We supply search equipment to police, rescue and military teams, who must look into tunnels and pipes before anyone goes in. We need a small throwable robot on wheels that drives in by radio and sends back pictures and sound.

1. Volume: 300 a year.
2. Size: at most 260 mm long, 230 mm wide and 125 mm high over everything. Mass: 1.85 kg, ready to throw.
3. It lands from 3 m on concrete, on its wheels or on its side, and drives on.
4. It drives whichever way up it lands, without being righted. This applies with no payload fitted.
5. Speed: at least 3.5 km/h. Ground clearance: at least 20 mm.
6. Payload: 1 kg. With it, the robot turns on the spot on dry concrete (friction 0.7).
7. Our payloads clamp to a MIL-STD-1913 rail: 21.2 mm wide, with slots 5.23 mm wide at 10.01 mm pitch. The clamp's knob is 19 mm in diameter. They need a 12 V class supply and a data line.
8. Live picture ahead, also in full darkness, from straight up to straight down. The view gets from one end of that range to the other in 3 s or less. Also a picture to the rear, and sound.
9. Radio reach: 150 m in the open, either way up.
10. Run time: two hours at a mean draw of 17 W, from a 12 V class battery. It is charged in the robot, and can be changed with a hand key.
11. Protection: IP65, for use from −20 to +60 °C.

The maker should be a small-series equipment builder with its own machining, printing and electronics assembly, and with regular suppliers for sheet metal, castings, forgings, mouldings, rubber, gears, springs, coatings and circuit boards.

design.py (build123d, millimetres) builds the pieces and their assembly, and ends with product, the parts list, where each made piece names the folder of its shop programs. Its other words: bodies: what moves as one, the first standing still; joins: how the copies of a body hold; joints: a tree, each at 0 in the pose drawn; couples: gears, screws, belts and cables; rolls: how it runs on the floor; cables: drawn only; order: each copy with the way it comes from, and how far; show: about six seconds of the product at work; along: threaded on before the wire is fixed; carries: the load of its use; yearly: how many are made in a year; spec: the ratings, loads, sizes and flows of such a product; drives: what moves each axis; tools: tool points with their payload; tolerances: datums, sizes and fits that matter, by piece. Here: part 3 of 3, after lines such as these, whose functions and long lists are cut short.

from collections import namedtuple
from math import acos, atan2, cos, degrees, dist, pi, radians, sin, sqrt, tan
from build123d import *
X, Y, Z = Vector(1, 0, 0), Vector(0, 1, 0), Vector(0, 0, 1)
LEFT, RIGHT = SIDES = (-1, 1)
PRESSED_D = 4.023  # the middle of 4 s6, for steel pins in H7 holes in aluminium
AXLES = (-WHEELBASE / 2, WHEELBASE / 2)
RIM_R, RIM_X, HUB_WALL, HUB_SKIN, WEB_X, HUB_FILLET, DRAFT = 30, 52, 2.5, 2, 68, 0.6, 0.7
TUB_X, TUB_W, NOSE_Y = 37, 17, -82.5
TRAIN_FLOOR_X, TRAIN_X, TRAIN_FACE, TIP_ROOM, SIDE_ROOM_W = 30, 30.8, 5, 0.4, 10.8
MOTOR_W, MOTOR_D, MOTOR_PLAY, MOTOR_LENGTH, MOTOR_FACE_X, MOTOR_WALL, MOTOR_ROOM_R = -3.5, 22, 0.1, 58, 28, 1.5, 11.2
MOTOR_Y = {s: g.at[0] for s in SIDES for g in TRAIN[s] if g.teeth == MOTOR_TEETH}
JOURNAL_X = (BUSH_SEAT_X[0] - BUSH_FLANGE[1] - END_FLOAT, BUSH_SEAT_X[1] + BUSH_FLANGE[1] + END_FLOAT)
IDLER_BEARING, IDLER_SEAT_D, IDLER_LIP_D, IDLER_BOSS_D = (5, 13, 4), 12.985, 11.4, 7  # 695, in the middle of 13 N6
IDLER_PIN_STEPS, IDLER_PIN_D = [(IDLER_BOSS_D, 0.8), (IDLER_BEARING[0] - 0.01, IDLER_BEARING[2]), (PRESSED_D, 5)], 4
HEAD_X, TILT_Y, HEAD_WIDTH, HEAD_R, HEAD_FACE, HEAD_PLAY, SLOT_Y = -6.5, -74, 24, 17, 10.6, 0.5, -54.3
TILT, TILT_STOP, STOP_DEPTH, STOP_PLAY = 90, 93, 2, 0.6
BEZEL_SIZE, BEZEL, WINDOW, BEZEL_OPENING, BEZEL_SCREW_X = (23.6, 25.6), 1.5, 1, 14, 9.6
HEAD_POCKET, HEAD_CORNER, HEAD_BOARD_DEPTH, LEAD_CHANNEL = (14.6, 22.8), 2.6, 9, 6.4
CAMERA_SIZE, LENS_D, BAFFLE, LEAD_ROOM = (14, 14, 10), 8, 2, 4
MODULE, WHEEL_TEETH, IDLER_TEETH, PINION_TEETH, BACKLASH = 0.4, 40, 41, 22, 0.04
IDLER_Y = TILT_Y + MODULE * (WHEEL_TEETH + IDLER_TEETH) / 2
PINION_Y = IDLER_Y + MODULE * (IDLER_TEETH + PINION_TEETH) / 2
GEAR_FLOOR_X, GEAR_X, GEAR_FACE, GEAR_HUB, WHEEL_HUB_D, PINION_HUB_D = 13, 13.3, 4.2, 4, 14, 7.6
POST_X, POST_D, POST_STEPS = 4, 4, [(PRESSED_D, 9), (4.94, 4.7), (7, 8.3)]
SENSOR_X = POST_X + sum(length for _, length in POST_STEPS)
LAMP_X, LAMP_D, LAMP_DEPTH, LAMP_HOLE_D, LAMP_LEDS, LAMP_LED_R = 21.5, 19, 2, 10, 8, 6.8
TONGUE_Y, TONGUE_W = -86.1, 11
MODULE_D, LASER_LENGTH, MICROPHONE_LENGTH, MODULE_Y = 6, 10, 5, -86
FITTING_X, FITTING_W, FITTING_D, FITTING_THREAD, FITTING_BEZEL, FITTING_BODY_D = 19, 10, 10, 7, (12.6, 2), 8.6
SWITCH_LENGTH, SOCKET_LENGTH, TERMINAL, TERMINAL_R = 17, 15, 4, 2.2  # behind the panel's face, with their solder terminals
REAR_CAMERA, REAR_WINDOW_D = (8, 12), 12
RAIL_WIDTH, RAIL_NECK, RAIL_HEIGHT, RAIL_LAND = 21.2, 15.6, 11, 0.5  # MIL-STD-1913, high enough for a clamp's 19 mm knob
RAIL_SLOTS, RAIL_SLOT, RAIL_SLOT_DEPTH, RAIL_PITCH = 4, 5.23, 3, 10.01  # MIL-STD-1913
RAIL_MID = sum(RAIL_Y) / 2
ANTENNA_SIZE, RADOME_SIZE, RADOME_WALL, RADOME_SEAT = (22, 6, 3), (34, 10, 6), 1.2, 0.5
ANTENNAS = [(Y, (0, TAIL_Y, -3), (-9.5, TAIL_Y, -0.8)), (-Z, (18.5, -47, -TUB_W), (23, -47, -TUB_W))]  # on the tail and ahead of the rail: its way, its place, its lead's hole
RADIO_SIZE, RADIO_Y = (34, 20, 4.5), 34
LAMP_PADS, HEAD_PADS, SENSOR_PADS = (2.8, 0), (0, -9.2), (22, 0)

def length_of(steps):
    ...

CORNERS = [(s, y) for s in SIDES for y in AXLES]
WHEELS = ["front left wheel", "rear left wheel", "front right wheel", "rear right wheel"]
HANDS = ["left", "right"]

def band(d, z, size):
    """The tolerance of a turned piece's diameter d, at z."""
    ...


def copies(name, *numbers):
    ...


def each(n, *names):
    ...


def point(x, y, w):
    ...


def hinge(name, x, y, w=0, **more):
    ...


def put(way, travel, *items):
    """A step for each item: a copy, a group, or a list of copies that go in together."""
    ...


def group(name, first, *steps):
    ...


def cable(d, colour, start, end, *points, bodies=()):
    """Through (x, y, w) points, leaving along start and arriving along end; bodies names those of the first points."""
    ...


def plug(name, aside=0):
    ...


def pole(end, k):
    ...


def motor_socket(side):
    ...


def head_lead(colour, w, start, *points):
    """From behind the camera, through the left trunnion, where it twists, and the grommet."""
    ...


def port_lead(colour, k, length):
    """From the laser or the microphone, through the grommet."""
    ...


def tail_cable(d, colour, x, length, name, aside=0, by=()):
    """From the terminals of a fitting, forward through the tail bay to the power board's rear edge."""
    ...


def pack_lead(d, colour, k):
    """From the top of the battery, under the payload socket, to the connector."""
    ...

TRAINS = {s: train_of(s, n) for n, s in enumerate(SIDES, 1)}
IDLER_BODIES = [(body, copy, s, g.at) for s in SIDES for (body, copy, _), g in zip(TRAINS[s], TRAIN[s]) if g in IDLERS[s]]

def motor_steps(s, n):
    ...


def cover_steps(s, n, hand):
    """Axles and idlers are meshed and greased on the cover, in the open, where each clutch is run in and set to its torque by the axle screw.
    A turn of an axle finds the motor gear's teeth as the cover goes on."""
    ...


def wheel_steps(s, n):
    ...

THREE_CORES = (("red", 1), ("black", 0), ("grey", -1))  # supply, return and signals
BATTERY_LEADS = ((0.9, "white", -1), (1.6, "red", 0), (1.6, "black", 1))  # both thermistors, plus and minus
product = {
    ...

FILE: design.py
    "tolerances": {
        "Idler pin": band(PRESSED_D, length_of(IDLER_PIN_STEPS) - IDLER_PIN_STEPS[-1][1] / 2, "js6"),
        "Gear post": band(PRESSED_D, POST_STEPS[0][1] / 2, "js6"),
        **{name: band(IDLER_SEAT_D, TRAIN_FACE / 2, "JS6") for name in ("Small idler", "Large idler")},
    },
    "joints": [
        *[hinge(name, s * sum(JOURNAL_X) / 2, y) for name, (s, y) in zip(WHEELS, CORNERS)],
        *[hinge(f"{hand} motor", s * MOTOR_FACE_X, MOTOR_Y[s], MOTOR_W) for hand, s in zip(HANDS, SIDES)],
        *[hinge(body, s * TRAIN_X, *at) for body, _, s, at in IDLER_BODIES],
        hinge("head", HEAD_X, TILT_Y, range=[-TILT, TILT]),
        hinge("tilt idler", GEAR_X, IDLER_Y),
        hinge("tilt pinion", GEAR_X, PINION_Y),
    ],
    "couples": [
        *[{"follows": body, "drive": driver, "ratio": -before / teeth, "between": [copy, mate]}
          for train in TRAINS.values() for (driver, mate, before), (body, copy, teeth) in zip(train, train[1:])],
        {"follows": "tilt idler", "drive": "head", "ratio": -WHEEL_TEETH / IDLER_TEETH, "between": ["Tilt idler-1", "Tilt wheel-1"]},
        {"follows": "tilt pinion", "drive": "tilt idler", "ratio": -IDLER_TEETH / PINION_TEETH, "between": ["Tilt pinion-1", "Tilt idler-1"]},
    ],
    "drives": [
        # Each motor turns both wheels of its side, through the gears and a clutch on each axle: 0.45 N m x 27 / 22, less a tenth for friction. The peaks are what the bridges' current limits let through.
        *[{"joint": f"front {hand} wheel", "by": each(n, "Drive motor", "Drive shaft"), "rated": 0.5, "peak": 0.95, "speed": 1160} for n, hand in enumerate(HANDS, 1)],
        {"joint": "head", "by": each(1, "Tilt motor", "Tilt shaft"), "rated": 0.15, "peak": 0.3, "speed": 90},
    ],
    "rolls": {"along": [0, -1, 0], "wheels": [[name, f"Tyre-{n}"] for n, name in enumerate(WHEELS, 1)]},
    "tools": [{"on": "Rail-1", "at": point(0, RAIL_MID + RAIL_PITCH, -TUB_W - RAIL_HEIGHT), "payload_kg": 1}],
    "carries": [{"on": ["Rail-1"], "newtons": 10}],

    # 12 V rail, fused at 6.3 A: battery -> its connector in the tail bay -> power board (fuse, high-side switch). The power switch works that switch and so cuts all drives.
    # Branches with resettable fuses of their own: lamps 0.35 A, payload 12 V and 5 V 0.5 A each, and the 19 V charging input of the payload socket, 1 A, behind a blocking diode.
    # Charger, on the power board and alive with the robot off: 1 A up to 12.55 V; its timer ends the charge after 4.4 hours, and it waits while the battery's first thermistor reads under 0 or over 40 C.
    # The controller reads the battery's voltage by a divider, and its second thermistor by the link cable.
    # 5 V rail, 1.6 A: converter on the power board -> link cable -> processor board, radio, cameras, laser. 3.3 V rail, 0.2 A: regulator on the processor board.
    # Left and right drive motor, 2.7 A peak each: a DRV8871 on the power board, cooled into the tub, by a six-core lead that also brings the encoder's signals.
    # Tilt motor, 0.12 A peak: the third DRV8871, by its two leads. All three brake by shorting their windings.
    # Tilt sensor: I2C of the controller, by the sensor cable. Lamp, head lamp and laser: transistors on the processor board, by the lamp, head and laser cables.
    # Front camera and head lamp: head cable, through the left trunnion, whose 5 mm bore passes its two JST SUR plugs.
    # Rear camera and payload socket: tail cables to the power board, then the link cable.
    # Microphone: its lead to the processor board. Video and sound go on by the radio cable, and the radio feeds both antennas by coaxial leads, which are potted in their holes.
    "cables": [
        *[pack_lead(*lead) for lead in BATTERY_LEADS],
        # These loops let the connector come out to the door
        cable(1.6, "red", -X, -Y, pole(LEFT, 0), (-13, 52, 10.2), (-8, 49, 14.2), (-2, 48, 13.7), plug("battery", -1)),
        cable(1.6, "black", -X, -Y, pole(LEFT, 1), (-14, 56, 10.2), (-8, 51.8, 14.2), (-1.5, 50, 13.7), plug("battery", 1)),
        cable(0.9, "white", -X, -Y, pole(LEFT, -1), (-17, 52.5, 5.6), (-20.5, 49.5, 6.6), (-17, 46.2, 8), (-9, 45.8, 9.3), plug("thermistor")),
        *[tail_cable(0.8, colour, s * TERMINAL_R - FITTING_X, SWITCH_LENGTH, "switch", s / 2) for colour, s in zip(("red", "black"), SIDES)],
        tail_cable(2.2, "grey", FITTING_X, SOCKET_LENGTH, "payload"),
        tail_cable(1.2, "grey", 0, WINDOW + REAR_CAMERA[1], "rear camera", by=[(-5, 54, 11)]),
        cable(1.8, "black", Z, Y, motor_socket(LEFT), (24.3, -18.5, 12), (23, -9, 14.8), (20, 1, 12.4), plug("left motor")),
        cable(1.8, "black", Z, Y, motor_socket(RIGHT), (-23.5, 1.5, 9.5), (-21, 3.5, 12), plug("right motor")),
        *[cable(0.8, colour, -X, Y, (-20, PINION_Y + 3 + k, k * 2), (-24 - k, -42, 5), (-23 - k, -36, 11), (-14 - k, -24, 15.5), (-9.3 - k, -4, 15.5), plug("tilt motor", -k))
          for colour, k in (("red", -0.5), ("black", 0.5))],
        *[head_lead(colour, 0.7 * (k + 1), Y - X, (HEAD_X, TILT_Y - HEAD_BOARD_DEPTH + CAMERA_SIZE[2], k + 1), (HEAD_X - 4, TILT_Y + 2.2, 0.8 * (k + 1))) for colour, k in THREE_CORES],
        *[head_lead(colour, w, Y, (HEAD_X + x, TILT_Y - HEAD_BOARD_DEPTH + 1.8, HEAD_PADS[1]), (HEAD_X + x, TILT_Y, HEAD_PADS[1]), (HEAD_X + x / 2, TILT_Y + 2.8, -6), (HEAD_X - 3, TILT_Y + 2.4, 1.3 * w))
          for colour, x, w in (("orange", -0.4, -1.4), ("brown", 0.4, -0.7))],
        port_lead("red", 1, LASER_LENGTH),
        port_lead("white", -1, MICROPHONE_LENGTH),
        *[cable(0.8, colour, Y, Y, (LAMP_X + LAMP_PADS[0], TONGUE_Y + LAMP_DEPTH, 1.8 * k), (24, -77, 4.8 * k), (24, -58, 5 * k), (23.5, -49, 7 + k), (17, -45, 11.5 + k / 2), plug("lamp", k / 2))
          for colour, k in (("red", 1), ("black", -1))],
        cable(1, "grey", -X, Y, (SENSOR_X, TILT_Y + SENSOR_PADS[0], 1), (22.5, -50.5, 5), (19, -48, 10), plug("sensor")),
        cable(1, "grey", Y, Y, plug("link out"), plug("link in")),
        *[cable(0.9, colour, -Y, -Y, (k - 8, RADIO_Y - RADIO_SIZE[1] / 2, 6), (k - 8.5, 14, 7.8), (k - 10, 7, 8.3), (k - 12, 1, 10.5), plug("radio", k)) for colour, k in THREE_CORES],
        cable(0.8, "black", Y, Y, (-14, RADIO_Y + RADIO_SIZE[1] / 2, 5), (-13.5, 54, 3), (-10, 72, 1.8), (-9.5, 81, 1.75), (-9.5, 83, 1.7), (-9.5, 85.6, 0.1), Vector(ANTENNAS[0][2]) - RADOME_SEAT * Y),
        cable(0.8, "black", -Y, -Z, (9, RADIO_Y - RADIO_SIZE[1] / 2, 6), (9.5, 14, 7.8), (12, 2, 8.25), (16, -21, 8.25), (19, -34, 6), (24.5, -40, -3), (23.5, -46, -10), Vector(ANTENNAS[1][2]) + RADOME_SEAT * Z),
    ],
    "order": [
        {"put": ["Tub-1"]},
        *put(-Y, 40, "Head housing-1"),
        *[step for n, s, name in ((1, LEFT, "Cable trunnion"), (2, RIGHT, "Drive trunnion")) for step in (
            group(name, [f"{name}-1"], *put(-s * X, 15, f"O-ring-{n}")),
            *put(s * X, 45, f"@{name}", each(n, "Tilt inner ring", "Tilt outer ring")))],
        *put(-Z, 20, copies("Trunnion set screw", 1, 2)),
        # The head cable is threaded from the left cheek into the open head, and plugged into camera and board as they go in from the front
        *put(-Y, 25, *each(1, "Front camera", "Head board", "Lens baffle", "Head gasket", "Head window", "Head bezel"), copies("Bezel screw", 1, 2)),
        *put(X, 40, *each(1, "Magnet", "Tilt wheel")),
        *put(-Y, 20, "Gear set screw-1"),
        group("tilt motor", each(1, "Tilt motor", "Tilt shaft"), *put(X, 15, "Tilt pinion-1"), *put(Z, 10, "Pinion set screw-1")),
        *put(X, 65, "@tilt motor"),
        *put(Z, 20, "Motor set screw-1"),
        group("gear post", ["Gear post-1"], *put(-X, 20, "Tilt idler-1")),
        *put(X, 40, "@gear post", "Sensor board-1", "Board screw-7"),
        *motor_steps(LEFT, 1),
        *motor_steps(RIGHT, 2),
        *put(-Y, 20, *each(1, "Lamp board", "Lamp gasket", "Lamp cover", "Laser", "Microphone", "Port cover"), copies("Nose screw", *range(1, 7))),
        *put(-X, 25, "Grommet-1", "Lead guard-1"),
        *cover_steps(LEFT, 1, "Left"),
        *cover_steps(RIGHT, 2, "Right"),
        # The fittings' leads go through the panel first, and get their plugs' housings inside
        *put(Y, 25, *each(1, "Power switch", "Payload socket", "Rear camera", "Rear window", "Antenna", "Antenna cover")),
        *put(-Z, 40, "Connector cradle-1", copies("Battery liner", 1, 2, 3), copies("Battery cushion", 1, 2)),
        *put(-Z, 25, *each(2, "Antenna", "Antenna cover"), "Rail-1", copies("Rail screw", 1, 2)),
        *put(Z, 25, copies("Heat pad", 1, 2), *each(1, "Radio", "Power board", "Processor board"), copies("Board screw", *range(1, 7))),
        group("lid", ["Lid-1"], *put(-Z, 10, "Lid gasket-1")),
        *put(Z, 25, "@lid", copies("Lid screw", *range(1, 7)), copies("Rear lid screw", 1, 2)),
        *[step for n, (s, _) in enumerate(CORNERS, 1) for step in wheel_steps(s, n)],
        group("door", ["Battery door-1"], *put(Z, 10, "Battery pad-1", "Vent membrane-1", "Door gasket-1")),
        *put(-Z, 35, "Battery connector-1", "Battery-1", "@door", copies("Door screw", *range(1, 7))),
    ],
    "show": [
        {"move": {"roll": 350}, "seconds": 1.5},
        {"light": True, "seconds": 0.4},
        {"move": {"head": -TILT}, "seconds": 1},
        {"move": {"head": 45}, "seconds": 1.5},
        {"move": {"head": 0, "roll": 0}, "seconds": 1.6},
    ],
    "spec": {
        "size": [205, 230, 110], "grams": 1850, "volts": 12, "watts": 17, "ip": 65, "run_hours": 2,
        # A landing from 3 m, 63 J, on two wheels, whose spokes fold by 15 mm; and on two domes, which give 13 mm
        "loads": [{"on": "Axle-1", "newtons": 4500, "way": [0, 0, 1], "at": point(-WEB_X, AXLES[0], 0)},
                  {"on": "Axle-2", "newtons": 5200, "way": [1, 0, 0], "at": point(-WEB_X, AXLES[1], 0)}],
    },
}
